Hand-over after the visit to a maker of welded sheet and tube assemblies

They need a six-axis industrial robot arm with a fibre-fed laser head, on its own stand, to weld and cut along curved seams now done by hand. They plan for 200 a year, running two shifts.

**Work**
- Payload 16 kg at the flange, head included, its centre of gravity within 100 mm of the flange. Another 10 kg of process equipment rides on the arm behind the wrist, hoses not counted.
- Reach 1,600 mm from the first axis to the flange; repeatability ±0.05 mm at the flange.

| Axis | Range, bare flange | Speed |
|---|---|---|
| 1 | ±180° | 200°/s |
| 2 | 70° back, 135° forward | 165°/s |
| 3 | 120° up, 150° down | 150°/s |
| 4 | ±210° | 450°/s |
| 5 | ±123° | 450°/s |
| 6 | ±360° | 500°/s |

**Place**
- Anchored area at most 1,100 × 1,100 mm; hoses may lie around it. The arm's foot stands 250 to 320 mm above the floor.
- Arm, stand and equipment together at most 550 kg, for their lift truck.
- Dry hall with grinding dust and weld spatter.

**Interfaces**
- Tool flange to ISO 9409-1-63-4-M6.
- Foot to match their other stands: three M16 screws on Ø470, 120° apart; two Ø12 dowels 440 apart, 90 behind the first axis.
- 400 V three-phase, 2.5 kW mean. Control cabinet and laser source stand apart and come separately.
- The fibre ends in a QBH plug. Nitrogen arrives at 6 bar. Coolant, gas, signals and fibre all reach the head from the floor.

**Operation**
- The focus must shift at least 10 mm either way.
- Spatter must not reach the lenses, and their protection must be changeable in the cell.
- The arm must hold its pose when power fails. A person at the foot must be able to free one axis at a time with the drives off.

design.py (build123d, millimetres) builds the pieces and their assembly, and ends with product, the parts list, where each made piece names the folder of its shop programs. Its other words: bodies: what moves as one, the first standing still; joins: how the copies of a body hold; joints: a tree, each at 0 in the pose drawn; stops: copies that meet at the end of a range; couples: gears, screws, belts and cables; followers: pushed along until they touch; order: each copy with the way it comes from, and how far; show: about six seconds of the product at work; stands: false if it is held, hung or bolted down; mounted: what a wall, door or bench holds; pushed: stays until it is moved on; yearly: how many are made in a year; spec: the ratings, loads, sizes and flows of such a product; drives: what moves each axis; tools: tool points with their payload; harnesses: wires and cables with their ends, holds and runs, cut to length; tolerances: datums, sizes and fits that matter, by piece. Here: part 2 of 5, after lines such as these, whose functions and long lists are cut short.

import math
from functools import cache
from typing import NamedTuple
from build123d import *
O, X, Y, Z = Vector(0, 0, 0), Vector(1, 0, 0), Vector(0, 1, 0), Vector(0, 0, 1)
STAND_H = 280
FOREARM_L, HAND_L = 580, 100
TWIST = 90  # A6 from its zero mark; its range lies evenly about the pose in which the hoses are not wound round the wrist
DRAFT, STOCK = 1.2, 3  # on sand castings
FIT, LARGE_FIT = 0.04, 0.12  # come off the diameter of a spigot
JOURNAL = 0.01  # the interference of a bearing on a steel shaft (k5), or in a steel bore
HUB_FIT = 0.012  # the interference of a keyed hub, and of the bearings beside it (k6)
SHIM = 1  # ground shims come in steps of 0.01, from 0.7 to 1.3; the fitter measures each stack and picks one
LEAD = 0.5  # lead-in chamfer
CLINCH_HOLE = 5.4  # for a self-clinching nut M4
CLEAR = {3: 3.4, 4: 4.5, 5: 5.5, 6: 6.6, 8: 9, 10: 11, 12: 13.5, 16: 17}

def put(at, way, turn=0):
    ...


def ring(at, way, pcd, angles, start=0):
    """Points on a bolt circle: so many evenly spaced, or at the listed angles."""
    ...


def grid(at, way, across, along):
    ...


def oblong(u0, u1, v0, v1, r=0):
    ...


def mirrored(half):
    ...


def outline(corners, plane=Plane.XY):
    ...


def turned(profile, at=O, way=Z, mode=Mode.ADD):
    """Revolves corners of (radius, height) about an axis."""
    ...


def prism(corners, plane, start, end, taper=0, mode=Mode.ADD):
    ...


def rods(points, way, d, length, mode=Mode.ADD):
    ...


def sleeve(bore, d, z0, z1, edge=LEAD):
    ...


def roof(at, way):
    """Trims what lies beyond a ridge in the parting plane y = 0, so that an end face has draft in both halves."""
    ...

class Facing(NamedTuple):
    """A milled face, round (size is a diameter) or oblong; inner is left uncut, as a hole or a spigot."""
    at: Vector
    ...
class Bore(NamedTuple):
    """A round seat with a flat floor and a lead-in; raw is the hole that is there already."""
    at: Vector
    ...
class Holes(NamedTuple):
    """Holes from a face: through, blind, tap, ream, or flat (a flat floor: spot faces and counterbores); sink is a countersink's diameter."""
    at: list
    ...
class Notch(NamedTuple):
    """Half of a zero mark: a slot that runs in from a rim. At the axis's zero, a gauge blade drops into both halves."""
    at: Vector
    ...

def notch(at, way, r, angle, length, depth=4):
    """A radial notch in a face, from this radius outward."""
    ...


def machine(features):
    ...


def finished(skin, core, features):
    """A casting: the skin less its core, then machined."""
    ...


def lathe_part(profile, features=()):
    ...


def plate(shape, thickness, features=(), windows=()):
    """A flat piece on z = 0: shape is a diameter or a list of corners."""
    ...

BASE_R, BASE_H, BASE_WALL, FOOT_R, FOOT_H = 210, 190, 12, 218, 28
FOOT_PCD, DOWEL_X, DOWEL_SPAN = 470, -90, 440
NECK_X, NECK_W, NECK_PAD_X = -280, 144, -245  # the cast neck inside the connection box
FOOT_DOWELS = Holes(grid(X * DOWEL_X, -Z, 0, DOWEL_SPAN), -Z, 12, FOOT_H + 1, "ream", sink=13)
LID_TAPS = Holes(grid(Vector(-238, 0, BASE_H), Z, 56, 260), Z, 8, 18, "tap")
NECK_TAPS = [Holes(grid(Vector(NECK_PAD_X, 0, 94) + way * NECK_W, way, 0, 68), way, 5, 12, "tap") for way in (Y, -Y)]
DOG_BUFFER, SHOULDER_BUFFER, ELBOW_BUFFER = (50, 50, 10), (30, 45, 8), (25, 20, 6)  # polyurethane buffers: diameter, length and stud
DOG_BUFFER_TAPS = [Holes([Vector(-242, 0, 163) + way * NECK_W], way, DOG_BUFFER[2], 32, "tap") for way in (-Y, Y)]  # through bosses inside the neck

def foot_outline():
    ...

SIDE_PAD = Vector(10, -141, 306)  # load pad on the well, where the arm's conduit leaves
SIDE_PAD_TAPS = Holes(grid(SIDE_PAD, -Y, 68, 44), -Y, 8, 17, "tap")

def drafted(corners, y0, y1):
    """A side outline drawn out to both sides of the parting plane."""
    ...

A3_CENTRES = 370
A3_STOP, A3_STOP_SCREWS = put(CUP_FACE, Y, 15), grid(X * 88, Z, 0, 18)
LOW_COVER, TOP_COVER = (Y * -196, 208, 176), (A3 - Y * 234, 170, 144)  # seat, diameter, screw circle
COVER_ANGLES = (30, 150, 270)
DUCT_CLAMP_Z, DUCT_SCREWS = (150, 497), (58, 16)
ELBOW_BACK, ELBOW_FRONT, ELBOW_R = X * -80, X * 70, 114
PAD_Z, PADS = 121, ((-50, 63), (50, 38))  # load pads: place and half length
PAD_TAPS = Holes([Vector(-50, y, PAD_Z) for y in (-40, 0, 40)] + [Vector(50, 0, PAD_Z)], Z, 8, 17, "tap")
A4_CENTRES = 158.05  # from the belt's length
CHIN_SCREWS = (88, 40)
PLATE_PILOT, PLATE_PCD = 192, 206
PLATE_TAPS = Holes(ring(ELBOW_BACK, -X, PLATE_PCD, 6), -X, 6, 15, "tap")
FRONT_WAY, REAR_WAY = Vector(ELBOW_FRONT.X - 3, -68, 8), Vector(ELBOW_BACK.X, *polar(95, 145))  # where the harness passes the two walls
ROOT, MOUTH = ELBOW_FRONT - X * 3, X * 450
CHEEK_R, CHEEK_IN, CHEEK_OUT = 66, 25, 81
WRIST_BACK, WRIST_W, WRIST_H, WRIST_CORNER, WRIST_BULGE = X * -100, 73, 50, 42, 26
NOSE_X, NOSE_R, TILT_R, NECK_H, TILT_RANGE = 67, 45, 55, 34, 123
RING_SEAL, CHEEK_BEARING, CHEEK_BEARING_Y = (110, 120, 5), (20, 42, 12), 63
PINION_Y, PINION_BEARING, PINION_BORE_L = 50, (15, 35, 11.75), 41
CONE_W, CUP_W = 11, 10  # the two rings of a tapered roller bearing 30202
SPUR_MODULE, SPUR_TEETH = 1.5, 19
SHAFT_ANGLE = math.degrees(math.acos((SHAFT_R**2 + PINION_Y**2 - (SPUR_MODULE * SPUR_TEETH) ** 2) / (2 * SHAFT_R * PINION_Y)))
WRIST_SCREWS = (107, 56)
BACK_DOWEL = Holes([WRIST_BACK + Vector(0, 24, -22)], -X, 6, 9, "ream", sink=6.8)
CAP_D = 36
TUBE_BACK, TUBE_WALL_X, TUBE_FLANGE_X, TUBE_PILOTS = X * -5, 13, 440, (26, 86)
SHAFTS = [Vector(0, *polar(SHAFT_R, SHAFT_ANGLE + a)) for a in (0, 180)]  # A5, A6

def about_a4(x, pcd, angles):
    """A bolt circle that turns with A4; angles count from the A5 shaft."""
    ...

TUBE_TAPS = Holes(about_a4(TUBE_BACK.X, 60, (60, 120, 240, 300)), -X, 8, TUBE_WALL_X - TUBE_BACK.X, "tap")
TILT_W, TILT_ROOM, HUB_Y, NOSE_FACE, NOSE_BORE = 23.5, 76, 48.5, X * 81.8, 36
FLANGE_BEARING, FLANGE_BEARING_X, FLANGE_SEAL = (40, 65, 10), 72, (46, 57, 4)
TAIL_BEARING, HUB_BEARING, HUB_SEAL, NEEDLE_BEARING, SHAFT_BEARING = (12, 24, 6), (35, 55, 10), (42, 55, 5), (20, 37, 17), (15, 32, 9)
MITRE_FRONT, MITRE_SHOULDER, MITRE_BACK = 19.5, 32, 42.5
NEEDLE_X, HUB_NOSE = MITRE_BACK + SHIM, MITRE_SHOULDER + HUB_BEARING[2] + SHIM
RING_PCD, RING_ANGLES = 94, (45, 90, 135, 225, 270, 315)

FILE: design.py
class Bevel(NamedTuple):
    """A bevel gear with 20 degree teeth."""
    module: float
    teeth: int
    mate: int
    face: float
    shift: float = 0
    apex: float = 0

    @property
    def cone(self):
        return math.atan2(self.teeth, self.mate)

    @property
    def toe(self):
        """The size of the teeth's small end against their large end."""
        return 1 - 2 * self.face / self.module / math.hypot(self.teeth, self.mate)

    def point(self, height, size=1):
        """Radius and z of a point so many modules above the pitch cone."""
        return size * self.module * (self.teeth / 2 + height * math.cos(self.cone)), self.apex - size * self.module * (self.mate / 2 - height * math.sin(self.cone))

    def tip(self, size=1):
        return self.point(BEVEL_TIP + self.shift, size)

    def ray(self, height, angle):
        """From the apex to a point of the back cone; the angle is measured in that cone, rolled out."""
        r, z = self.point(height)
        return Vector(*polar(r, angle / math.cos(self.cone)), z - self.apex)

    def gaps(self):
        apex, along, ends = Z * self.apex, Vector(math.sin(self.cone), 0, -math.cos(self.cone)), []
        points = flank(self.teeth / math.cos(self.cone), self.module, self.shift, BEVEL_ROOT, BEVEL_TIP, BEVEL_BACKLASH)
        for size in (self.toe - 0.06, 1.03):
            reach = size * self.module * math.hypot(self.teeth, self.mate) / 2
            ends.append(tooth_gap(points, lambda h, a: apex + self.ray(h, a) * (reach / self.ray(h, a).dot(along))))
        gap = Solid.make_loft(ends, ruled=True)
        return [Rot(0, 0, 360 * k / self.teeth) * gap for k in range(self.teeth)]


def flank(teeth, module, shift, root, tip, backlash):
    """One side of a tooth gap, from root to tip: (modules above the pitch circle, degrees from the gap's middle). The backlash is the pair's."""
    pitch, pressure = teeth / 2, math.radians(20)
    base = pitch * math.cos(pressure)
    start = (math.pi / 4 - shift * math.tan(pressure) + backlash / module / 4) / pitch - math.tan(pressure) + pressure
    first, last = (math.sqrt(max(0.001, ((pitch + shift + h) / base) ** 2 - 1)) for h in (root + 0.1, tip + 0.05))
    involute = [(base * math.hypot(1, roll) - pitch, math.degrees(start + roll - math.atan(roll))) for roll in (first + (last - first) * k / 9 for k in range(10))]
    return [(shift + root, involute[0][1]), *involute]


def tooth_gap(points, place):
    """The outline of a gap; place turns a flank's height and angle into a point."""
    a, b = ([place(h, side * angle) for h, angle in points] for side in (1, -1))
    lines = ((a[0], a[1]), (b[0], b[1]), (a[0], b[0]), *[(end, place(points[-1][0] + 1, 0)) for end in (a[-1], b[-1])])
    return Wire([Edge.make_spline(a[1:]), Edge.make_spline(b[1:]), *[Edge.make_line(*ends) for ends in lines]])


class Keyseat(NamedTuple):
    """The seat of a DIN 6885 key on the +x side of a shaft along z."""
    z: float
    shaft: float
    length: float
    way = X

    @property
    def width(self):
        return KEYS[self.shaft][0]

    @property
    def at(self):
        return Vector(self.shaft / 2 - KEYS[self.shaft][1], 0, self.z)

    def key(self):
        return key(self.width, self.length)

    def waste(self):
        return (put(self.at, X) * self.key()).solids()


KEYS = {11: (4, 2.5, 1.8), 14: (5, 3, 2.3), 16: (5, 3, 2.3), 19: (6, 3.5, 2.8), 20: (6, 3.5, 2.8)}  # DIN 6885: width, depth in shaft, depth in hub
# The gears come ground and paired from a gear maker, each bevel marked with its mounting distance; shims set that distance and the bearings' preload.
# Every hub is tight on its shaft. That leaves 1.7 minutes of play in A5 and 3.1 in A6.
BEVEL_TIP, BEVEL_ROOT = 0.9, -1.1  # in modules
BEVEL_BACKLASH, SPUR_BACKLASH = 0.01, 0.02
PINION, RING_GEAR, MITRE = Bevel(2, 9, 54, 15, 0.4), Bevel(2, 54, 9, 15, -0.4, PINION_Y), Bevel(2.5, 20, 20, 9)
DISH_Y = 41


@cache
def key(width, length):
    with BuildPart() as part:
        with BuildSketch():
            SlotOverall(length, width, rotation=90)
        extrude(amount=width)
    return part.part


def keyway(bore, z0, z1):
    width, _, depth = KEYS[bore]
    prism(oblong(0, bore / 2 + depth, -width / 2, width / 2), Plane.XY, z0, z1, mode=Mode.SUBTRACT)


def fitted_key(shaft, z, length):
    keyseat = Keyseat(z, shaft, length)
    add(put(keyseat.at, X) * keyseat.key())


def end_tap(z, way, d):
    return Holes([Z * z], way, d, 2 * d, "tap")


JOURNAL_R, TAIL_R, TAIL_SEAT_R, RING_PILOT_R = (20 + HUB_FIT) / 2, (TAIL_BEARING[0] + JOURNAL) / 2, (TAIL_BEARING[1] - JOURNAL) / 2, (TILT_ROOM - JOURNAL) / 2
SPUR_BORE, SPUR_L, SPUR_NOSE, SPUR_KEY_L = 14, 18, 2, 16
SPUR_SEAT_R, PINION_JOURNAL_R = (SPUR_BORE + HUB_FIT) / 2, (PINION_BEARING[0] + JOURNAL) / 2
PINION_SEAT = WRIST_BACK.X + PINION_BORE_L
CUP_BACKS = (PINION_SEAT - SHIM - CUP_W, WRIST_BACK.X + SHIM + CUP_W)  # the two bearings of a pinion stand back to back
PINION_SHOULDER, SPUR_FRONT = CUP_BACKS[0] + PINION_BEARING[2], CUP_BACKS[1] - PINION_BEARING[2]
SPUR_BACK = SPUR_FRONT - SPUR_L
SHAFT_BEARING_X = SPUR_BACK - SHAFT_BEARING[2]
PINION_PROFILE = [(0, SPUR_BACK + LEAD), (SPUR_SEAT_R, SPUR_BACK + LEAD, -0.3), (SPUR_SEAT_R, SPUR_FRONT + LEAD), (PINION_JOURNAL_R, SPUR_FRONT + 2 * LEAD), (PINION_JOURNAL_R, PINION_SHOULDER), (10.5, PINION_SHOULDER),
                  (10.5, -55), PINION.tip(), PINION.tip(PINION.toe), (0, PINION.tip(PINION.toe)[1])]
PINION_KEY = Keyseat(SPUR_FRONT - SPUR_KEY_L / 2 - LEAD, SPUR_BORE, SPUR_KEY_L)
PINION_TAP = Holes([Z * (SPUR_BACK + LEAD)], -Z, 5, 14, "tap")


def make_bevel_pinion():
    with BuildPart() as pinion:
        turned(PINION_PROFILE)
        add(PINION.gaps(), mode=Mode.SUBTRACT)
        machine([PINION_TAP, PINION_KEY])
    return pinion.part


RING_BACK = 30
RING_PROFILE = [(TILT_ROOM / 2, RING_BACK, -LEAD), (RING_GEAR.tip()[0], RING_BACK, -LEAD), RING_GEAR.tip(), RING_GEAR.tip(RING_GEAR.toe), (TILT_ROOM / 2, 41)]
RING_TAPS = Holes(ring(Z * RING_BACK, -Z, RING_PCD, RING_ANGLES), -Z, 5, 7.5, "tap")
JOURNAL_END = CHEEK_BEARING_Y + CHEEK_BEARING[2]
BELL_R, A6_HUB_BACK = 34.5, TILT_W + 0.6
BELL = [(RING_SEAL[0] / 2, RING_BACK, -LEAD), (RING_PILOT_R, RING_BACK), (RING_PILOT_R, 37), (37.3, 39), (37.3, 52), (32, 56), (17, 58), (17, CHEEK_BEARING_Y - 1), (13.5, CHEEK_BEARING_Y - 1), (13.5, CHEEK_BEARING_Y)]
A5_HUB_PROFILE = [(0, DISH_Y + 8), (9.5, DISH_Y + 8), (9.5, DISH_Y + 6), (TAIL_SEAT_R, DISH_Y + 6), (TAIL_SEAT_R, DISH_Y, -LEAD), (BELL_R, DISH_Y, -2), (BELL_R, TILT_W - 3), (RING_PILOT_R, TILT_W - 3, -LEAD),
                  (RING_PILOT_R, TILT_W), (RING_SEAL[0] / 2, TILT_W), *BELL, (JOURNAL_R, CHEEK_BEARING_Y), (JOURNAL_R, JOURNAL_END, -LEAD), (0, JOURNAL_END)]
A6_HUB_PROFILE = [(10, HUB_NOSE, -LEAD), (HUB_SEAL[0] / 2, HUB_NOSE, -LEAD), (HUB_SEAL[0] / 2, HUB_Y + 1), (BELL_R, HUB_Y + 1), (BELL_R, A6_HUB_BACK, -LEAD), (RING_SEAL[0] / 2, A6_HUB_BACK), *BELL, (10, CHEEK_BEARING_Y, -LEAD)]
A5_HUB_HOLES = Holes(ring(Z * TILT_W, -Z, RING_PCD, RING_ANGLES), -Z, CLEAR[5], RING_BACK - TILT_W)
A6_HUB_HOLES = Holes(ring(Z * A6_HUB_BACK, -Z, RING_PCD, RING_ANGLES), -Z, CLEAR[5], RING_BACK - A6_HUB_BACK, sink=11.2)


def make_ring_gear():
    with BuildPart() as gear:
        turned(RING_PROFILE)
        add(RING_GEAR.gaps(), mode=Mode.SUBTRACT)
        machine([RING_TAPS])
    return gear.part


def make_a5_hub():
    return lathe_part(A5_HUB_PROFILE, [A5_HUB_HOLES])


def make_a6_hub():
    with BuildPart() as hub:
        turned(A6_HUB_PROFILE)
        keyway(20, HUB_NOSE, CHEEK_BEARING_Y)
        machine([A6_HUB_HOLES])
    return hub.part


MITRE_R, MITRE_HUB_R = 25.25, (HUB_BEARING[0] + JOURNAL) / 2  # the tips are turned off, to pass the bearing's shoulder
MITRE_PROFILE = [(10, -MITRE_BACK, -LEAD), (MITRE_HUB_R, -MITRE_BACK, -0.3), (MITRE_HUB_R, -MITRE_SHOULDER), (19, -MITRE_SHOULDER), (19, -29), (21, -29), (MITRE_R, -24.75),
                 MITRE.tip(MITRE_R / MITRE.tip()[0]), MITRE.tip(MITRE.toe), (17.8, -MITRE_FRONT), (10, -MITRE_FRONT, -LEAD)]
MITRE_CLOCK = 90 / MITRE.teeth  # the keyway stands a quarter pitch off a gap, so that two like gears mesh


def make_mitre_gear():
    with BuildPart() as gear:
        turned(MITRE_PROFILE)
        add([Rot(0, 0, MITRE_CLOCK) * gap for gap in MITRE.gaps()], mode=Mode.SUBTRACT)
        keyway(20, -MITRE_BACK, -MITRE_FRONT)
    return gear.part


CROSS_PROFILE = [(0, -DISH_Y - 6), (TAIL_R, -DISH_Y - 6, -LEAD), (TAIL_R, -DISH_Y), (7.75, -DISH_Y), (7.75, -DISH_Y + 4), (9, -DISH_Y + 6), (9, 10), (12, 14), (12, MITRE_FRONT),
                 (JOURNAL_R, MITRE_FRONT), (JOURNAL_R, JOURNAL_END, -LEAD), (0, JOURNAL_END)]
CROSS_KEY = Keyseat((MITRE_FRONT + CHEEK_BEARING_Y) / 2, 20, 40)


def make_cross_shaft():
    return lathe_part(CROSS_PROFILE, [CROSS_KEY])


SPUR_TIP = SPUR_MODULE * (SPUR_TEETH / 2 + 1)


def make_spur_gear():
    gap = tooth_gap(flank(SPUR_TEETH, SPUR_MODULE, 0, -1.25, 1, SPUR_BACKLASH), lambda h, a: Vector(*polar(SPUR_MODULE * (SPUR_TEETH / 2 + h), a), SPUR_BACK))
    with BuildPart() as gear:
        turned(sleeve(SPUR_BORE, 18.4, SPUR_BACK, SPUR_FRONT, 0.3))
        turned(sleeve(SPUR_BORE, 2 * SPUR_TIP, SPUR_BACK + SPUR_NOSE, SPUR_FRONT - SPUR_NOSE, 0))
        with PolarLocations(0, SPUR_TEETH, 180 / SPUR_TEETH):
            add(Solid.extrude(Face(gap), Z * SPUR_L), mode=Mode.SUBTRACT)
        keyway(SPUR_BORE, SPUR_BACK, SPUR_FRONT)
    return gear.part


SPUR_FACE = MOUTH - X * FOREARM_L
SPUR_OUTLINE = [(y, z, WRIST_CORNER if y * z > 0 else WRIST_BULGE) for y, z, _ in oblong(-WRIST_W, WRIST_W, -WRIST_H, WRIST_H)]
PINIONS = [Y * PINION_Y, Y * -PINION_Y]
SPUR_LINE = (SHAFTS[0] - PINIONS[0]).get_angle(Y)
SPUR_TURN = 2 * SPUR_LINE - 180 - 180 / SPUR_TEETH  # a gap meets a tooth
SPUR_DOWELS = Holes([Vector(p.X, s * p.Y, s * p.Z) for p in BACK_DOWEL.at for s in (1, -1)], X, 6, 9, "ream", sink=6.8)
SPUR_FLOOR, SHAFT_FLOAT = X * SPUR_BACK, 0.4  # the gearboxes locate the drive shafts; the bearings here float
SPUR_HOUSING_CUTS = [
    *[Bore(WRIST_BACK + p, X, 2 * SPUR_TIP + room, WRIST_BACK.X - SPUR_BACK, lead=0) for places, room in ((PINIONS, 1), (SHAFTS, 3)) for p in places],
    Holes([SPUR_FLOOR + p for p in PINIONS], X, 20, 7, "flat"), Holes([SPUR_FLOOR + p for p in SHAFTS], X, 24, 15),
    *[Bore(SPUR_FLOOR + p, X, SHAFT_BEARING[1], SHAFT_BEARING[2] + SHAFT_FLOAT, 24) for p in SHAFTS],
    Holes(grid(WRIST_BACK, X, *WRIST_SCREWS), X, CLEAR[6], 31), SPUR_DOWELS, Facing(SPUR_FACE, -X, 170, TUBE_PILOTS[1] - FIT), notch(SPUR_FACE, -X, WRIST_W - 1.5, 0, 4)]


def make_spur_housing():
    with BuildPart() as housing:
        prism(SPUR_OUTLINE, Plane.YZ, SPUR_FACE.X - STOCK, WRIST_BACK.X)
        machine(SPUR_HOUSING_CUTS)
    return housing.part


PINION_SPACER_PROFILE = sleeve(30, PINION_BEARING[1] - 0.1, CUP_BACKS[1], CUP_BACKS[0], 0.3)
PINION_SLEEVE_PROFILE = sleeve(PINION_BEARING[0] + 0.1, 21, SPUR_FRONT + CONE_W + SHIM, PINION_SHOULDER - CONE_W, 0.3)
CAP_PROFILE = [(0, CHEEK_OUT - 5), (CAP_D / 2 + 0.035, CHEEK_OUT - 5, -LEAD), (CAP_D / 2 + 0.035, CHEEK_OUT), (29.5, CHEEK_OUT), (29.5, CHEEK_OUT + 0.8), (20, CHEEK_OUT + 3.5), (0, CHEEK_OUT + 3.5)]
FLANGE_SLEEVE_PROFILE = [(10.05, NEEDLE_X + NEEDLE_BEARING[2], -0.3), (12.5, NEEDLE_X + NEEDLE_BEARING[2]), (12.5, 62), (17.5, 67), (17.5, FLANGE_BEARING_X - 2), (23, FLANGE_BEARING_X - 2), (23, FLANGE_BEARING_X),
                         (10.05, FLANGE_BEARING_X, -LEAD)]
MITRE_WASHER_T, SPUR_WASHER_T = 5, 3
MITRE_WASHER_PROFILE = sleeve(8.5, 28, 0, MITRE_WASHER_T, 0.3)
CLAMP_X = FLANGE_BEARING_X + FLANGE_BEARING[2]
CLAMP_PROFILE = [(FLANGE_SEAL[1] / 2, CLAMP_X), (NOSE_R, CLAMP_X, -LEAD), (NOSE_R, 91, -LEAD), (41.5, 91), (41.5, CLAMP_X + 4.5), (FLANGE_SEAL[1] / 2, CLAMP_X + 4.5, -LEAD)]
CLAMP_HOLES = Holes(ring(Z * (CLAMP_X + 4.5), Z, 73, 6, 30), Z, CLEAR[4], 4.5, sink=9)
CLAMP_CUTS = [CLAMP_HOLES, notch(Z * 91, Z, 41, -TWIST, 6)]
FLANGE_JOURNAL_R = (FLANGE_BEARING[0] + JOURNAL) / 2
# The tool face is ISO 9409-1-63-4-M6.
FLANGE_PROFILE = [(0, MITRE_FRONT + LEAD), (JOURNAL_R, MITRE_FRONT + LEAD, -0.3), (JOURNAL_R, FLANGE_BEARING_X + 0.3), (FLANGE_JOURNAL_R, FLANGE_BEARING_X + 0.3, -LEAD), (FLANGE_JOURNAL_R, CLAMP_X), (FLANGE_SEAL[0] / 2, CLAMP_X),
                  (FLANGE_SEAL[0] / 2, CLAMP_X + 5), (41, CLAMP_X + 5), (41, HAND_L - 8), (40, HAND_L - 8), (40, HAND_L, -LEAD), (20, HAND_L, -LEAD), (20, HAND_L - 6), (0, HAND_L - 6)]
TOOL_PCD = 63
TOOL_TAPS = Holes(ring(Z * HAND_L, Z, TOOL_PCD, 4, 45), Z, 6, 8, "tap")
FLANGE_KEY = Keyseat(MITRE_BACK - 11, 20, 22)
FLANGE_CUTS = [TOOL_TAPS, Holes(ring(Z * HAND_L, Z, TOOL_PCD, [90]), Z, 6, 6, "ream", sink=6.6), Holes([Z * (MITRE_FRONT + LEAD)], -Z, 8, 23, "tap"), FLANGE_KEY,
               Notch(Vector(41, 0, HAND_L - 4), X, -Z, 11, 3)]


def make_pinion_spacer():
    return lathe_part(PINION_SPACER_PROFILE)


def make_pinion_sleeve():
    return lathe_part(PINION_SLEEVE_PROFILE)


def make_cheek_cap():
    return lathe_part(CAP_PROFILE)


def make_flange_sleeve():
    return lathe_part(FLANGE_SLEEVE_PROFILE)


def make_mitre_washer():
    return lathe_part(MITRE_WASHER_PROFILE)


def make_clamp_ring():
    return lathe_part(CLAMP_PROFILE, CLAMP_CUTS)


def make_tool_flange():
    return lathe_part(FLANGE_PROFILE, FLANGE_CUTS)


# ---------------------------------------------------------------- A4 bearing, belt and the wrist drives
class Belt(NamedTuple):
    pitch: float
    width: float
    teeth: int
    wheels: tuple
    centres: float
    land: float  # inside the pitch line
    groove: tuple  # width and depth in the pulleys

    def radius(self, k):
        return self.wheels[k] * self.pitch / (2 * math.pi)

    def point(self, s, h=0):
        """The point that lies s along the loop, clockwise from the top of the first pulley, and h outside the pitch line."""
        r1, r2 = self.radius(0), self.radius(1)
        a = math.asin((r1 - r2) / self.centres)
        run, wrap = self.centres * math.cos(a), r2 * (math.pi - 2 * a)
        if s < run:
            return (r1 + h) * math.sin(a) + s * math.cos(a), (r1 + h) * math.cos(a) - s * math.sin(a)
        if s < run + wrap:
            x, y = polar(r2 + h, 90 - math.degrees(a + (s - run) / r2))
            return self.centres + x, y
        if (s := s - run - wrap) < run:
            return self.centres + (r2 + h) * math.sin(a) - s * math.cos(a), -(r2 + h) * math.cos(a) - s * math.sin(a)
        return polar(r1 + h, math.degrees(a - (s - run) / r1) - 90)

    def phase(self, k):
        """The angle at which a tooth of the belt lies on a pulley."""
        x, y = self.point((math.ceil(self.centres / self.pitch) + 0.5 if k else self.teeth - 0.5) * self.pitch)
        return math.degrees(math.atan2(y, x - k * self.centres))

    def grooves(self, k, z0, z1):
        width, depth = self.groove
        with BuildSketch(Plane.XY.offset(z0)) as grooves:
            with PolarLocations(self.radius(k) - self.land, self.wheels[k], self.phase(k)):
                SlotOverall(2 * depth, width)
        extrude(grooves.sketch, z1 - z0, mode=Mode.SUBTRACT)


A3_BELT = Belt(5, 15, 178, (30, 30), A3_CENTRES, 0.57, (3.2, 2.2))  # HTD 5M
A4_BELT = Belt(8, 21, 80, (56, 22), A4_CENTRES, 0.8, (5.4, 3.5))  # 8M-GT, polyurethane on carbon cords
A3_BELT_Y, A4_BELT_X = -220, -16
ROLL_BEARING, ROLL_PCDS = (80, 165, 22), (97, 148)
PLATE_BACK, ROLL_FRONT, GEARBOX_X = ELBOW_BACK.X - 12, ELBOW_BACK.X + ROLL_BEARING[2], ELBOW_BACK.X - 14
GEARBOX_L, GEARBOX_SPIGOT, GEARBOX_PCD = 54, 40, 52
COLLAR_L, COLLAR_SCREW = 14, (10.5, 8)  # the slit collar that clamps a drive shaft in its gearbox; its screw from the axis and from the gearbox's face
COVER_R, COVER_WALL, COVER_BACK = 118, 4, -298
ALONG = put(O, X)  # lays a turned piece along the forearm


def local(points):
    """Points of the elbow in the coordinates of a piece that lies along the forearm."""
    return [Vector(p.Y, p.Z, p.X) for p in points]


def key_holes(r, depth):
    """Where a hexagon key goes in to the two collars' screws."""
    return [Holes([way * r + way.cross(Z) * COLLAR_SCREW[0] + Z * (GEARBOX_X + COLLAR_SCREW[1])], way, 5.5, depth) for way in ring(O, Z, 2, 2, SHAFT_ANGLE)]


PLATE_PROFILE = [(68, PLATE_BACK, -LEAD), (ELBOW_R - 0.3, PLATE_BACK, -1), (ELBOW_R - 0.3, ELBOW_BACK.X), (PLATE_PILOT / 2 - LARGE_FIT / 2, ELBOW_BACK.X), (PLATE_PILOT / 2 - LARGE_FIT / 2, ELBOW_BACK.X + 4, -LEAD),
                 (ROLL_BEARING[1] / 2, ELBOW_BACK.X + 4, -LEAD), (ROLL_BEARING[1] / 2, ELBOW_BACK.X), (68, ELBOW_BACK.X)]
OUTER_RING_TAPS = Holes(ring(Z * ELBOW_BACK.X, Z, ROLL_PCDS[1], 10), Z, 5, 12, "tap")
POST_ANGLE = 90
POST_TAP = Holes([Vector(*polar(105, POST_ANGLE), ELBOW_BACK.X)], Z, 5, 12, "tap")
HOOD_TAPS = [Holes([Z * (PLATE_BACK + 5) + way * ELBOW_R], way, 4, 10, "tap") for way in ring(O, Z, 2, 4, 42)]
PLATE_CUTS = [OUTER_RING_TAPS, POST_TAP, Holes(local(PLATE_TAPS.at), Z, CLEAR[6], 12), Holes(local([REAR_WAY + X * 4]), Z, 22, 16), *HOOD_TAPS, *key_holes(ELBOW_R, 48)]
PULLEY_R = A4_BELT.radius(0) - A4_BELT.land
PULLEY_TEETH_X, PULLEY_WEB = A4_BELT_X - 11, TUBE_BACK.X - 12
PULLEY_PROFILE = [(0, PULLEY_WEB), (38.7, PULLEY_WEB), (38.7, ROLL_FRONT - 3), (ROLL_BEARING[0] / 2, ROLL_FRONT - 3, -0.3), (ROLL_BEARING[0] / 2, ROLL_FRONT), (57, ROLL_FRONT), (57, PULLEY_TEETH_X),
                  (PULLEY_R, PULLEY_TEETH_X), (PULLEY_R, TUBE_BACK.X), (TUBE_PILOTS[0] / 2 - FIT / 2, TUBE_BACK.X), (TUBE_PILOTS[0] / 2 - FIT / 2, 1, -LEAD), (0, 1)]
PULLEY_SPOTS = Holes(local(about_a4(TUBE_BACK.X, ROLL_PCDS[0], range(18, 360, 36))), Z, 9.5, 36, "flat")
PULLEY_TAPS, BELT_FLANGE_T = Holes(ring(Z * TUBE_BACK.X, Z, 122, 4), Z, 4, 10, "tap"), 1.5
PULLEY_CUTS = [PULLEY_SPOTS, PULLEY_SPOTS.then(CLEAR[5], 17), Holes(local(TUBE_TAPS.at), Z, CLEAR[8], 12), PULLEY_TAPS, *[Bore(p, Z, 21, 56, lead=0) for p in local([p + TUBE_BACK for p in SHAFTS])]]
MOTOR_PLATE_PROFILE = [(0, GEARBOX_X), (63, GEARBOX_X, -LEAD), (63, ELBOW_BACK.X - 1), (59, ELBOW_BACK.X - 1), (59, ELBOW_BACK.X), (ROLL_BEARING[0] / 2, ELBOW_BACK.X),
                       (ROLL_BEARING[0] / 2, ELBOW_BACK.X + 3, -LEAD), (0, ELBOW_BACK.X + 3)]
MOTOR_PLATE_HOLES = Holes(local(about_a4(GEARBOX_X, ROLL_PCDS[0], (54, 90, 126, 234, 270, 306))), -Z, CLEAR[5], 14)
GEARBOX_SPOTS = Holes(local([p for s in SHAFTS for p in ring(s + ELBOW_BACK + X * 3, X, GEARBOX_PCD, 4, SHAFT_ANGLE + 45)]), Z, 9.5, 9, "flat")
REEL_TAPS = Holes(local(about_a4(GEARBOX_X, 114, (72, 108, 252, 288))), -Z, 4, 9, "tap")
MOTOR_PLATE_CUTS = [GEARBOX_SPOTS, GEARBOX_SPOTS.then(CLEAR[5], 8), Holes(local([s + X * GEARBOX_X for s in SHAFTS]), -Z, 32, 17),
                    *[Bore(p, -Z, GEARBOX_SPIGOT, 3.5, 32) for p in local([s + X * GEARBOX_X for s in SHAFTS])], MOTOR_PLATE_HOLES, REEL_TAPS]
MOTOR_PLATE_KEY_HOLES = key_holes(63, 25)
SHAFT_D, SHAFT_ENDS, SHAFT_SHOULDER = 17, (GEARBOX_X - 10, FOREARM_L + SPUR_FRONT), FOREARM_L + SHAFT_BEARING_X
SHAFT_SEATS = [(SPUR_BORE - 0.02, SHAFT_ENDS[0], GEARBOX_X + COLLAR_L + 2), (SHAFT_BEARING[0] + JOURNAL, SHAFT_SHOULDER, FOREARM_L + SPUR_BACK - LEAD), (2 * SPUR_SEAT_R, FOREARM_L + SPUR_BACK - LEAD, SHAFT_ENDS[1])]
SHAFT_PROFILE = [(0, SHAFT_ENDS[0]), (SHAFT_SEATS[0][0] / 2, SHAFT_ENDS[0], -LEAD), (SHAFT_SEATS[0][0] / 2, SHAFT_SEATS[0][2]), (SHAFT_D / 2, SHAFT_SEATS[0][2]), (SHAFT_D / 2, SHAFT_SHOULDER),
                 (SHAFT_SEATS[1][0] / 2, SHAFT_SHOULDER), (SHAFT_SEATS[1][0] / 2, SHAFT_SEATS[1][2] - LEAD), (SPUR_SEAT_R, SHAFT_SEATS[1][2]), (SPUR_SEAT_R, SHAFT_ENDS[1], -0.3), (0, SHAFT_ENDS[1])]
SHAFT_KEYS = [Keyseat(GEARBOX_X + 2, SPUR_BORE, SPUR_KEY_L), Keyseat(FOREARM_L + SPUR_BACK + SPUR_KEY_L / 2 + LEAD, SPUR_BORE, SPUR_KEY_L)]
A4_PLATE_OUTLINE, A4_PLATE_T = oblong(-53, 53, -36, 36, 6), 8
A4_PLATE_SINKS = Holes(ring(Z * A4_PLATE_T, Z, GEARBOX_PCD, 4, 45), Z, CLEAR[5], A4_PLATE_T, sink=11.2)
A4_PLATE_SLOTS = [oblong(p.X - 3.3, p.X + 3.3, p.Y - 6, p.Y + 6, 3.2) for p in grid(O, Z, *CHIN_SCREWS)]  # to tighten the belt
A4_PLATE_CUTS = [Bore(Z * A4_PLATE_T, Z, GEARBOX_SPIGOT, A4_PLATE_T, 38), A4_PLATE_SINKS]


def make_bearing_plate():
    return lathe_part(PLATE_PROFILE, PLATE_CUTS)


def make_roll_pulley():
    with BuildPart() as pulley:
        turned(PULLEY_PROFILE)
        A4_BELT.grooves(0, PULLEY_TEETH_X, TUBE_BACK.X)
        machine(PULLEY_CUTS)
    return pulley.part


def make_belt_flange():
    """Keeps the A4 belt on at the front; the small pulley has the rear flange."""
    return plate(148, BELT_FLANGE_T, [Holes([Z * BELT_FLANGE_T], Z, 110, BELT_FLANGE_T), Holes([Vector(p.X, p.Y, BELT_FLANGE_T) for p in PULLEY_TAPS.at], Z, CLEAR[4], BELT_FLANGE_T)])


def make_motor_plate():
    return lathe_part(MOTOR_PLATE_PROFILE, MOTOR_PLATE_CUTS + MOTOR_PLATE_KEY_HOLES)


def make_drive_shaft():
    return lathe_part(SHAFT_PROFILE, SHAFT_KEYS)


def make_a4_motor_plate():
    return plate(A4_PLATE_OUTLINE, A4_PLATE_T, A4_PLATE_CUTS, A4_PLATE_SLOTS)


REEL_R, REEL_WALL, REEL_BACK, REEL_TIE_X, REEL_LUG_T = 73, 4, COVER_BACK + 10, -277, 4
REEL_CUTS = [Facing(Z * GEARBOX_X, Z, 2 * REEL_R + 16, 98, STOCK + 1), Holes(REEL_TAPS.at, Z, CLEAR[4], REEL_LUG_T)]
REEL_TIE_HOLE = Holes([Vector(0, REEL_R + 3, REEL_TIE_X - 8)], -Z, 4, 16)


@cache
def cable_drum_skin():
    with BuildPart() as skin:
        rods([Z * (REEL_BACK - 5)], Z, 2 * REEL_R, 220)
        roof(Z * REEL_BACK, -Z)
        roof(Z * (GEARBOX_X + STOCK + 1), Z)
        prism(oblong(-6, 6, REEL_TIE_X - 8, REEL_TIE_X + 8, 2), Plane.XZ, 2 - REEL_R, -REEL_R - 7.5, 5)  # eye for the harness's tie
    return skin.part


@cache
def cable_drum_core():
    with BuildPart() as notch:
        add(cable_drum_skin())
        prism(mirrored([(37, -1), (36, 24, 8)]), Plane(Z * REEL_BACK, Vector(*polar(1, POST_ANGLE + 142)), Vector(*polar(1, POST_ANGLE + 52))), 55, 80, mode=Mode.INTERSECT)
    with BuildPart() as core:
        rods([Z * (REEL_BACK - 40)], Z, 2 * (REEL_R - REEL_WALL), 290)
        roof(Z * (REEL_BACK - 35), -Z)
        roof(Z * (GEARBOX_X + 40), Z)
        add(notch.part)
        for p in REEL_TAPS.at:
            prism([(52, -7), (REEL_R, -14), (REEL_R, 14), (52, 7)], Plane(O, Vector(p.X, p.Y), Z), GEARBOX_X - REEL_LUG_T, GEARBOX_X + 2, mode=Mode.SUBTRACT)
    return core.part


def make_cable_drum():
    """Turns with the wrist motors; the A4 loop of the harness rolls on it."""
    return finished(cable_drum_skin(), cable_drum_core(), [*REEL_CUTS, REEL_TIE_HOLE])


COVER_HOLES = [Holes([(ALONG * Pos(taps.at[0] + taps.way * 5)).position], (ALONG * Pos(taps.way)).position, CLEAR[4], 6) for taps in HOOD_TAPS]
COVER_SEAT = Bore(ELBOW_BACK - X * 0.5, X, 2 * ELBOW_R, ELBOW_BACK.X - 0.5 - PLATE_BACK, 2 * (ELBOW_R - STOCK), 0)


@cache
def rear_cover_skin():
    with BuildPart() as chin:
        prism(mirrored([(54, -90), (54, -128, 8), (0, -144, 150)]), Plane.YZ, COVER_BACK, -200)
        roof(X * (COVER_BACK + 6), -X)
        roof(X * -226, X)
    with BuildPart() as skin:
        rods([COVER_SEAT.at], -X, 2 * COVER_R, 230)
        roof(X * COVER_BACK, -X)
        fillet([e for e in skin.edges() if e.center().X < COVER_BACK + 5 and e.geom_type != GeomType.LINE], 4)
        add([chin.part, drafted(oblong(-240, PLATE_BACK, -COVER_R - 2, -90), -50, 50)])  # the sole over the A4 motor
        prism(oblong(-255, -125, -17, 17, 2), Plane.XZ, COVER_R - 3, COVER_R + 2, 5)  # name pad, with a raised border
        prism(oblong(-251, -129, -13, 13, 2), Plane.XZ, COVER_R + 2, COVER_R + 0.5, 10, Mode.SUBTRACT)
    return skin.part


@cache
def rear_cover_core():
    with BuildPart() as core:
        rods([ELBOW_BACK], -X, 2 * (COVER_R - COVER_WALL), 230)
        roof(X * (COVER_BACK + COVER_WALL), -X)
        prism(mirrored([(50, -95), (50, -125, 5), (0, -140, 146)]), Plane.YZ, COVER_BACK + 11, -231)
        add(drafted(oblong(ELBOW_BACK.X - 4, -40, -130, 130), -130, 130))  # its print forms the rim
        turned(sleeve(COVER_SEAT.raw, 2 * COVER_R, PLATE_BACK - COVER_WALL, COVER_SEAT.at.X, 0), O, X, Mode.SUBTRACT)
    return core.part


def make_rear_cover():
    return finished(rear_cover_skin(), rear_cover_core(), [COVER_SEAT, *COVER_HOLES])


# ---------------------------------------------------------------- covers and clamps of the arm
# Lip seals, caps and sealed bearings close every gear room. The covers only guard belts and cables. Silicone, which isn't drawn, seals some of them; the two on the lower arm lack the gaskets that IP65 would ask of them
COVER_T, SIGN, SIGN_Z = 3, (70, 270, 2), 345
DUCT_CLAMP_L, CONDUIT_D = 25, 39
SPOUT_D, SPOUT_R, SPOUT_BEND, SPOUT_RING = 47, 80, 45, (43, 50, 14)
SPOUT_ROOT = Pos(0, SPOUT_D / 2, DUCT_CLAMP_L)
SPOUT_MOUTH = SPOUT_ROOT * Pos(0, -SPOUT_R) * Rot(SPOUT_BEND, 0, 0) * Pos(0, SPOUT_R)
DUCT_CLAMP_TAPS = Holes(grid(Z * (DUCT_CLAMP_L / 2), -Y, *DUCT_SCREWS), -Y, 4, 11, "tap")
SPOUT_INSERTS = DUCT_CLAMP_TAPS._replace(d=5, kind="blind")  # for heat-set inserts M4


def round_cover(d, pcd, angles):
    return plate(d, COVER_T, [Holes(ring(Z * COVER_T, Z, pcd, angles), Z, CLEAR[5], COVER_T)])


def make_shoulder_cover():
    return round_cover(*LOW_COVER[1:], COVER_ANGLES)


def make_elbow_cover():
    return round_cover(*TOP_COVER[1:], [-a for a in COVER_ANGLES])


def make_hand_hole_cover():
    return round_cover(134, 123, range(45, 360, 90))


def make_sign():
    return plate(oblong(-SIGN[0] / 2, SIGN[0] / 2, -SIGN[1] / 2, SIGN[1] / 2, 2), SIGN[2])


def duct_yoke(depth, holes):
    return plate(mirrored([(CONDUIT_D / 2, depth, 19), (CONDUIT_D / 2, 0), (35, 0, -2.5), (35, 47.5, -2.5)]), DUCT_CLAMP_L, [holes])


def make_duct_clamp():
    return duct_yoke(CONDUIT_D, DUCT_CLAMP_TAPS)


def make_duct_spout():
    """It leads the conduit out of the upper cup, and lets it turn, so that its length in the duct shares the twist of A3."""
    with BuildPart() as spout:
        add(duct_yoke((SPOUT_D + CONDUIT_D) / 2, SPOUT_INSERTS))
        with BuildSketch(Plane(SPOUT_ROOT)):
            Circle(SPOUT_D / 2)
            Circle(CONDUIT_D / 2 + 0.5, mode=Mode.SUBTRACT)
            split(bisect_by=Plane.ZX)
        revolve(axis=Axis(SPOUT_ROOT.position - Y * SPOUT_R, X), revolution_arc=SPOUT_BEND)
        turned(sleeve(*SPOUT_RING[:2], -2, SPOUT_RING[2], 1), SPOUT_MOUTH.position, Plane(SPOUT_MOUTH).z_dir)
    return spout.part


STOP_BLOCK_T, STOP_BLOCK_ANGLE, STOP_PAD_AT = 24, 12, Vector(97, 0, 13)
STOP_BLOCK_OUTLINE = [(x, side * x * math.tan(math.radians(STOP_BLOCK_ANGLE)), 1) for x, side in ((80.5, -1), (108, -1), (108, 1), (80.5, 1))]
STOP_BLOCK_HOLES = Holes([p + Z * STOP_BLOCK_T for p in A3_STOP_SCREWS], Z, 8.4, STOP_BLOCK_T)
STOP_PAD_TAPS = [Holes([STOP_PAD_AT.rotate(Axis.Z, side * STOP_BLOCK_ANGLE)], (Y * side).rotate(Axis.Z, side * STOP_BLOCK_ANGLE), ELBOW_BUFFER[2], 11, "tap") for side in (1, -1)]


def make_a3_stop_block():
    return plate(STOP_BLOCK_OUTLINE, STOP_BLOCK_T, [STOP_BLOCK_HOLES, *STOP_PAD_TAPS])


# ---------------------------------------------------------------- stand
STEEL_T, FLOOR_W, PEDESTAL_TUBE = 20, 1000, (406.4, 10)
PEDESTAL_TOP_T, EDGE_BREAK = 18, 1  # the top is faced, drilled and reamed after welding
PEDESTAL_L, PEDESTAL_FOOT_D = STAND_H - 2 * STEEL_T - PEDESTAL_TOP_T, 600
FLOOR_TAPS = Holes(ring(Z * STEEL_T, Z, 560, 8, 22.5), Z, 16, STEEL_T, "tap")
BOND_TAP = Holes([Vector(-330, -300, STEEL_T)], Z, 5, 12, "tap")

FLOOR_CUTS = [FLOOR_TAPS, BOND_TAP, Holes(grid(Z * STEEL_T, Z, 880, 880), Z, 22, STEEL_T)]  # anchor holes
PEDESTAL_FOOT_CUTS = [Holes(FLOOR_TAPS.at, Z, 17.5, STEEL_T)]
PEDESTAL_TOP_CUTS = [Holes(ring(Z * PEDESTAL_TOP_T, Z, FOOT_PCD, 3), Z, 16, PEDESTAL_TOP_T, "tap"), Holes([p + Z * PEDESTAL_TOP_T for p in FOOT_DOWELS.at], Z, 12, PEDESTAL_TOP_T, "ream", sink=13)]


def edge_broken(blank):
    with BuildPart() as part:
        add(blank)
        chamfer(part.faces().sort_by(Axis.Z)[-1].outer_wire().edges(), EDGE_BREAK)
    return part.part


def make_floor_plate():
    return edge_broken(plate(oblong(-FLOOR_W / 2, FLOOR_W / 2, -FLOOR_W / 2, FLOOR_W / 2, 30), STEEL_T, FLOOR_CUTS))


def make_pedestal_foot():
    return edge_broken(plate(PEDESTAL_FOOT_D, STEEL_T, [Holes([Z * STEEL_T], Z, 340, STEEL_T), *PEDESTAL_FOOT_CUTS]))


def make_pedestal_tube():
    return lathe_part(sleeve(PEDESTAL_TUBE[0] - 2 * PEDESTAL_TUBE[1], PEDESTAL_TUBE[0], 0, PEDESTAL_L, 0))


def make_pedestal_top():
    with BuildPart() as top:
        extrude(foot_outline(), PEDESTAL_TOP_T)
        machine([Holes([Z * PEDESTAL_TOP_T], Z, 200, PEDESTAL_TOP_T), *PEDESTAL_TOP_CUTS])
    return top.part


# ---------------------------------------------------------------- sheet metal
class Sheet(NamedTuple):
    """A flat middle on z = 0 with flanges folded at a radius of one thickness: (side, angle, corners beyond the bend)."""
    t: float
    size: tuple
    flanges: list

    def edge(self, side):
        return Rot(0, 0, side) * Pos(self.size[side // 90 % 2] / 2, 0, 0)

    def centre(self, angle):
        return Z * self.t * (2 if angle > 0 else -1)

    def flange(self, side, angle):
        return self.edge(side) * Pos(self.centre(angle)) * Rot(0, -angle, 0) * Pos(-self.centre(angle))

    def part(self, features=(), windows=()):
        with BuildPart() as part:
            prism(oblong(-self.size[0] / 2, self.size[0] / 2, -self.size[1] / 2, self.size[1] / 2), Plane.XY, 0, self.t)
            for side, angle, corners in self.flanges:
                root = [p[1] for p in corners if p[0] == 0]
                revolve(self.edge(side) * outline(oblong(min(root), max(root), 0, self.t), Plane.YZ), Axis(self.centre(angle), Y * -angle).located(self.edge(side)), abs(angle))
                prism(corners, Plane(self.flange(side, angle)), 0, self.t)
            for window in windows:
                prism(window, Plane.XY, 0, self.t, mode=Mode.SUBTRACT)
            machine(features)
        return part.part


def leg(length, width, r=2):
    return [(0, -width / 2), (length, -width / 2, r), (length, width / 2, r), (0, width / 2)]


def tray(t, length, width, height):
    """An open box of these outer sizes; the long walls reach out to close the corners."""
    u, v, up = length - 4 * t, width - 4 * t, height - 2 * t

    def wall(root, full):
        return [(0, -root / 2), (t, -full / 2), (up, -full / 2), (up, full / 2), (t, full / 2), (0, root / 2)]

    return Sheet(t, (u, v), [(side, 90, wall(v, width - 2 * t - 1)) for side in (0, 180)] + [(side, 90, wall(u, length)) for side in (90, 270)])


def within(frame, points):
    return [(frame.inverse() * Pos(p)).position for p in points]


SLOPE_FOOT, SLOPE_TOP, BOX_FRONT = Vector(-369, 0, 36), Vector(-286, 0, BASE_H - 1), -162
SLOPE = Plane((SLOPE_FOOT + SLOPE_TOP) / 2, SLOPE_TOP - SLOPE_FOOT, Y.cross(SLOPE_TOP - SLOPE_FOOT)).location
SLOPE_L = (SLOPE_TOP - SLOPE_FOOT).length
BOX_SIDE = [(0, -SLOPE_L / 2), *[(p.Z - 4, p.X) for p in within(SLOPE, [(-358, 0, 30), (BOX_FRONT, 0, 30), (BOX_FRONT, 0, BASE_H - 1), (-278, 0, BASE_H - 1)])], (0, SLOPE_L / 2)]
CONNECTION_BOX = Sheet(2, (SLOPE_L, 2 * NECK_W - 4), [(90, 90, [(e, -s) for e, s in BOX_SIDE]), (270, 90, BOX_SIDE), (180, 180 - (SLOPE_TOP - SLOPE_FOOT).get_angle(X), leg(84, 2 * NECK_W - 4))])
PLUG_AT, PLUG_SCREWS = [Vector(8, y, 0) for y in (62, 0, -62)], (130, 32)  # size 24 B housings
PLUG_HOLES = Holes([p for at in PLUG_AT for p in grid(at, -Z, *PLUG_SCREWS)], -Z, CLINCH_HOLE, 2)
PLUG_WINDOWS = [oblong(p.X - 54, p.X + 54, p.Y - 17.5, p.Y + 17.5, 2) for p in PLUG_AT]
CONNECTION_HOLES = [Holes(within(SLOPE, taps.at), taps.way, 6, 2) for taps in NECK_TAPS]
BUTTON_D, BUTTON_BACK = 16, 24
BUTTON_HOLES = Holes([Vector(s, y) for y in (102, 126) for s in (0, -24, -48)] + [Vector(32, 114)], -Z, BUTTON_D + 0.2, 2)  # brake release A1 to A6, and enable
CONNECTION_CUTS = [PLUG_HOLES, BUTTON_HOLES, *CONNECTION_HOLES]
LID_T, DOG_X, DOG, DOG_STEM, STRIP_T = 10, -239, (28, 40, 24), 20, 1.5
DOG_TRAVEL = NECK_W - DOG_BUFFER_TAPS[0].depth - DOG_BUFFER[1] - DOG[1] / 2
DOG_TAPS = Holes(grid(O, -Z, 0, 20), -Z, 10, 22, "tap")
KEEPER_OUTLINE, KEEPER_T = oblong(-28, 20, -DOG[1] / 2, DOG[1] / 2), 50
KEEPER_SPOTS = Holes(grid(Z * KEEPER_T, Z, 0, 20), Z, 17.5, 13, "flat")
KEEPER_CUTS = [KEEPER_SPOTS, KEEPER_SPOTS.then(CLEAR[10], KEEPER_T - KEEPER_SPOTS.depth)]
DOG_PLAY = 1.5  # between keeper and lid, so that the dog slides on any rolled plate with its powder
DOG_NECK = LID_T + STRIP_T + DOG_PLAY


def make_connection_box():
    return CONNECTION_BOX.part(CONNECTION_CUTS, PLUG_WINDOWS)


def make_stop_lid():
    end = DOG[1] / 2 + DOG_TRAVEL + 0.6 * DOG_BUFFER[1]  # with the buffers' stroke
    slot = oblong(DOG_X - DOG_STEM / 2 - 0.25, DOG_X + DOG_STEM / 2 + 0.25, -end, end, 1)
    holes = [Holes([Vector(p.X, p.Y, LID_T) for p in LID_TAPS.at], Z, CLEAR[8], LID_T), Holes([Z * LID_T], Z, 2 * BASE_R + 6, LID_T)]
    return plate(oblong(SLOPE_TOP.X - 1, BOX_FRONT, -NECK_W - 2, NECK_W + 2, 2), LID_T, holes, [slot])


DOG_OUTLINES = [oblong(-w / 2, w / 2, -DOG[1] / 2, DOG[1] / 2, 3) for w in (DOG_STEM, DOG[0])]


def make_stop_dog():
    with BuildPart() as dog:
        prism(DOG_OUTLINES[0], Plane.XY, 0, DOG_NECK)
        prism(DOG_OUTLINES[1], Plane.XY, DOG_NECK, DOG_NECK + DOG[2])
        machine([DOG_TAPS])
    return dog.part


def make_dog_keeper():
    return plate(KEEPER_OUTLINE, KEEPER_T, KEEPER_CUTS)


def make_slot_strip():
    return plate(oblong(-19, 19, -100, 100, 2), STRIP_T, windows=[oblong(-DOG_STEM / 2 - 0.1, DOG_STEM / 2 + 0.1, -DOG[1] / 2 - 0.1, DOG[1] / 2 + 0.1, 2)])


# ---------------------------------------------------------------- process equipment
HOLDER_REACH, HOLDER_Z, HOLDER_T, HOLDER_TILT, HOLDER_CRANK = 285, 358, 6, 8, 80
HOLDER = put(Vector(SIDE_PAD.X + HOLDER_CRANK / 2, SIDE_PAD.Y - HOLDER_REACH / 2, HOLDER_Z), -Z)
HOSE_CLAMP = put(Vector(SIDE_PAD.X + HOLDER_CRANK, SIDE_PAD.Y - HOLDER_REACH, HOLDER_Z + 103), -Y, HOLDER_TILT)
CLAMP_SPAN, CLAMP_H, SUPPLY_D = 104, 96, 74
HOLDER_W, HOLDER_FOOT, HOLDER_END = 130, 96, HOLDER_REACH / 2 - 2 * HOLDER_T
HOLDER_SHEET = Sheet(HOLDER_T, (HOLDER_W + HOLDER_CRANK, 2 * HOLDER_END), [(side, angle, [(p[0], p[1] - HOLDER_CRANK / 2, *p[2:]) for p in corners])
                                                                          for side, angle, corners in ((90, -90, leg(128, HOLDER_W, 6)), (270, 90, leg(HOLDER_Z - SIDE_PAD.Z + 26, HOLDER_FOOT, 6)))])
HOLDER_NOTCHES = [[((s * HOLDER_W + HOLDER_CRANK) / 2, HOLDER_END), ((s * HOLDER_W + HOLDER_CRANK) / 2, HOLDER_END - 25), ((s * HOLDER_FOOT - HOLDER_CRANK) / 2, 25 - HOLDER_END),
                   ((s * HOLDER_FOOT - HOLDER_CRANK) / 2, -HOLDER_END), (s * 200, -HOLDER_END), (s * 200, HOLDER_END)] for s in (1, -1)]
HOSE_CLAMP_HOLES = Holes(within(HOLDER, [(HOSE_CLAMP * Pos(p)).position for p in grid(O, Z, CLAMP_SPAN, 0)]), Y, 10, HOLDER_T)
HOLDER_HOLES = [Holes(within(HOLDER, SIDE_PAD_TAPS.at), -Y, CLEAR[8], HOLDER_T), Holes(within(HOLDER, [SIDE_PAD]), -Y, 60, HOLDER_T)]


def make_hose_bracket():
    return HOLDER_SHEET.part([HOSE_CLAMP_HOLES, *HOLDER_HOLES], HOLDER_NOTCHES)


SHELF_T, SHELF_OUTLINE = 8, [(-255, -140, 8), (135, -140, 8), (135, 203, 8), (35, 203, 8), (10, 243, 8), (-35, 243, 8), (-60, 203, 8), (-255, 203, 8)]
BOX, BOX_T, BOX_AT, LID_H = (384, 256, 172), 2, Vector(-62, 75, PAD_Z + SHELF_T), 62
LID_PLAY = 0.4  # on each side, of which the two coats of powder take 0.14
BOX_SHEET, LID_SHEET = tray(BOX_T, *BOX), tray(BOX_T, *[size + 2 * (BOX_T + LID_PLAY) for size in BOX[:2]], LID_H)
LID_AT = BOX_AT + Z * (BOX[2] + 2 * BOX_T)
BOX_NUT_HOLES = [Holes(grid(way * (BOX[0] / 2) + Z * (BOX[2] - 20), way, 200, 0), way, CLINCH_HOLE, BOX_T) for way in (X, -X)]
LID_HOLES = [Holes([Vector(p.X, p.Y, LID_AT.Z - BOX_AT.Z - p.Z) + holes.way * LID_PLAY for p in holes.at], -holes.way, 5, BOX_T) for holes in BOX_NUT_HOLES]
SUPPLY_PORT, MEDIA_PORT, FIBRE_PORT = [Vector(x, BOX[1] / 2, 54) for x in (-16, -128, 152)]  # in the far wall
GLAND_PORTS = [Vector(-BOX[0] / 2, y, 44) for y in (-108, -84, -60)]
CONTROLLER_AT, CONTROLLER = Vector(65, -15, BOX_T), (70, 150, 90)
BOX_HOLES = [Holes([Vector(p.X - BOX_AT.X, p.Y - BOX_AT.Y) for p in PAD_TAPS.at], -Z, CLEAR[8], BOX_T), Holes(grid(CONTROLLER_AT, Z, 0, CONTROLLER[1] + 14), Z, CLEAR[5], BOX_T),
             Holes([SUPPLY_PORT], Y, 63.5, BOX_T), Holes([MEDIA_PORT, FIBRE_PORT], Y, 50.5, BOX_T), Holes(GLAND_PORTS, -X, 12.3, BOX_T)]
VALVES_AT, VALVES = Vector(-165, -119, PAD_Z), (150, 42, 53)
MAST_AT, MAST_D, MAST_L, MAST_THREADS = Vector(-12, 225, PAD_Z - 19), 16, 490, (48, 32)
CONTROLLER_TAPS = Holes(grid(BOX_AT + CONTROLLER_AT - Z * (PAD_Z + BOX_T), Z, 0, CONTROLLER[1] + 14), Z, 5, SHELF_T, "tap")
VALVE_HOLES = Holes([Vector(p.X, p.Y, SHELF_T) for p in grid(VALVES_AT, Z, VALVES[0] - 16, 0)], Z, CLEAR[5], SHELF_T)


def make_shelf():
    holes = [Holes([Vector(p.X, p.Y, SHELF_T) for p in PAD_TAPS.at], Z, CLEAR[8], SHELF_T), Holes([Vector(MAST_AT.X, MAST_AT.Y, SHELF_T)], Z, CLEAR[MAST_D], SHELF_T), VALVE_HOLES, CONTROLLER_TAPS]
    return plate(SHELF_OUTLINE, SHELF_T, holes)


def make_equipment_box():
    return BOX_SHEET.part(BOX_HOLES + BOX_NUT_HOLES)


def make_box_lid():
    return LID_SHEET.part(LID_HOLES)


def make_mast():
    return lathe_part(sleeve(0, MAST_D, 0, MAST_L))


# The laser head: its beam runs down z, BEAM_X ahead of the flange.
ADAPTER_T, BODY_W, BODY_Z, BODY_EDGE = 22, 70, (-85, 137), 3
BEAM_X = ADAPTER_T + BODY_W / 2
ADAPTER_OUTLINE, BODY_OUTLINE = oblong(-42, 42, -56, 56, 10), oblong(-BODY_W / 2, BODY_W / 2, -BODY_W / 2, BODY_W / 2, -BODY_EDGE)
BODY_SCREWS, BODY_PINS = (50, 88), (54, 0)
ADAPTER_SPOTS = Holes(ring(X * ADAPTER_T, X, TOOL_PCD, 4, 45), X, 11, 8.4, "flat")
ADAPTER_PINS = Holes(grid(X * ADAPTER_T, X, *BODY_PINS), X, 6, 9, "ream", sink=6.8)
ADAPTER_CUTS = [ADAPTER_SPOTS, ADAPTER_SPOTS.then(CLEAR[6], ADAPTER_T - 8), Holes(grid(X * ADAPTER_T, X, *BODY_SCREWS), X, 6, 13, "tap"), ADAPTER_PINS,
                Facing(O, -X, 150, 40 - FIT, 5), Holes(ring(O, X, TOOL_PCD, [90]), -X, 6, 11, "ream", sink=6.8)]
LENS_D, LENS_T, CAMERA_Z, OPTIC_PCD = 30, 5, 67, 54
LENS_SPIGOT, LENS_O_RING, LENS_GAP = 4, (26, 1.5), 1.2  # a spigot presses the upper lens home through an O-ring, a screwed ring the lower; both crowns face the parallel beam
LENS_SEAT, SPLITTER_L = LENS_SPIGOT + LENS_GAP + LENS_T, 75  # under the upper lens a beam splitter shows the camera the work
FOCI, FIBRE_END_Z, OPTIC_THREAD = (150, 75), 64.8, 32  # the fibre ends in the upper lens's focus; the lower's lies 7 beyond the nozzle, as the cover slide moves it out by 1.2
HOLDER_SCREWS, HOLDER_PINS = (50, 26), (54, 0)
BODY_SPOTS = Holes(grid(X * (BODY_W / 2), X, *BODY_SCREWS), X, 11, 41, "flat")
OPTIC_TAPS = [Holes(grid(Z * BODY_Z[0], -Z, *HOLDER_SCREWS), -Z, 5, 12, "tap"), Holes(ring(Z * BODY_Z[1], Z, OPTIC_PCD, 4, 45), Z, 5, 12, "tap")]
OPTIC_PINS = Holes(grid(Z * BODY_Z[0], -Z, *HOLDER_PINS), -Z, 6, 9, "ream", sink=6.8)
LENS_RING_TAP = Holes([Z * BODY_Z[0]], -Z, OPTIC_THREAD, LENS_SPIGOT + 1, "tap", 1)
BLOCK_AT, BLOCK = Vector(BODY_W / 2, 0, 35), (56, 190, 30)
BLOCK_TAPS = Holes(grid(BLOCK_AT, X, 0, BLOCK[1] - 20), X, 5, 11, "tap")
CUFF_AT, CUFF_SPAN, MEDIA_D = Y * (-BODY_W / 2), 84, 53
CUFF_TAPS = Holes(grid(CUFF_AT, -Y, 0, CUFF_SPAN + 30), -Y, 5, 11, "tap")
CAMERA_TAP = Holes([Vector(0, BODY_W / 2, CAMERA_Z)], Y, 24, 8, "tap", 1)  # on the far side
SPLITTER_TAP = Holes([Vector(0, -BODY_W / 2, 112)], -Y, 5, 21, "tap")
BODY_CUTS = [BODY_SPOTS, BODY_SPOTS.then(CLEAR[6], BODY_W - 41), BLOCK_TAPS,
             Holes(grid(X * (-BODY_W / 2), -X, *BODY_PINS), -X, 6, 9, "ream", sink=6.8), CAMERA_TAP, Holes(CAMERA_TAP.at, Y, 23, BODY_W / 2, "blind"), CUFF_TAPS, SPLITTER_TAP,
             *[f for z, way, taps in zip(BODY_Z, (-Z, Z), OPTIC_TAPS) for f in (Holes([Z * z], way, 25, 112), Bore(Z * z, way, LENS_D + 0.1, LENS_SEAT + SPLITTER_L * (z > 0), 25), taps)], OPTIC_PINS, LENS_RING_TAP]
COLLIMATOR_L, HOLDER_L, CARRIER_L, NOZZLE_L, RECEIVER_THREAD_L = 40, 85, 38, 12, 22
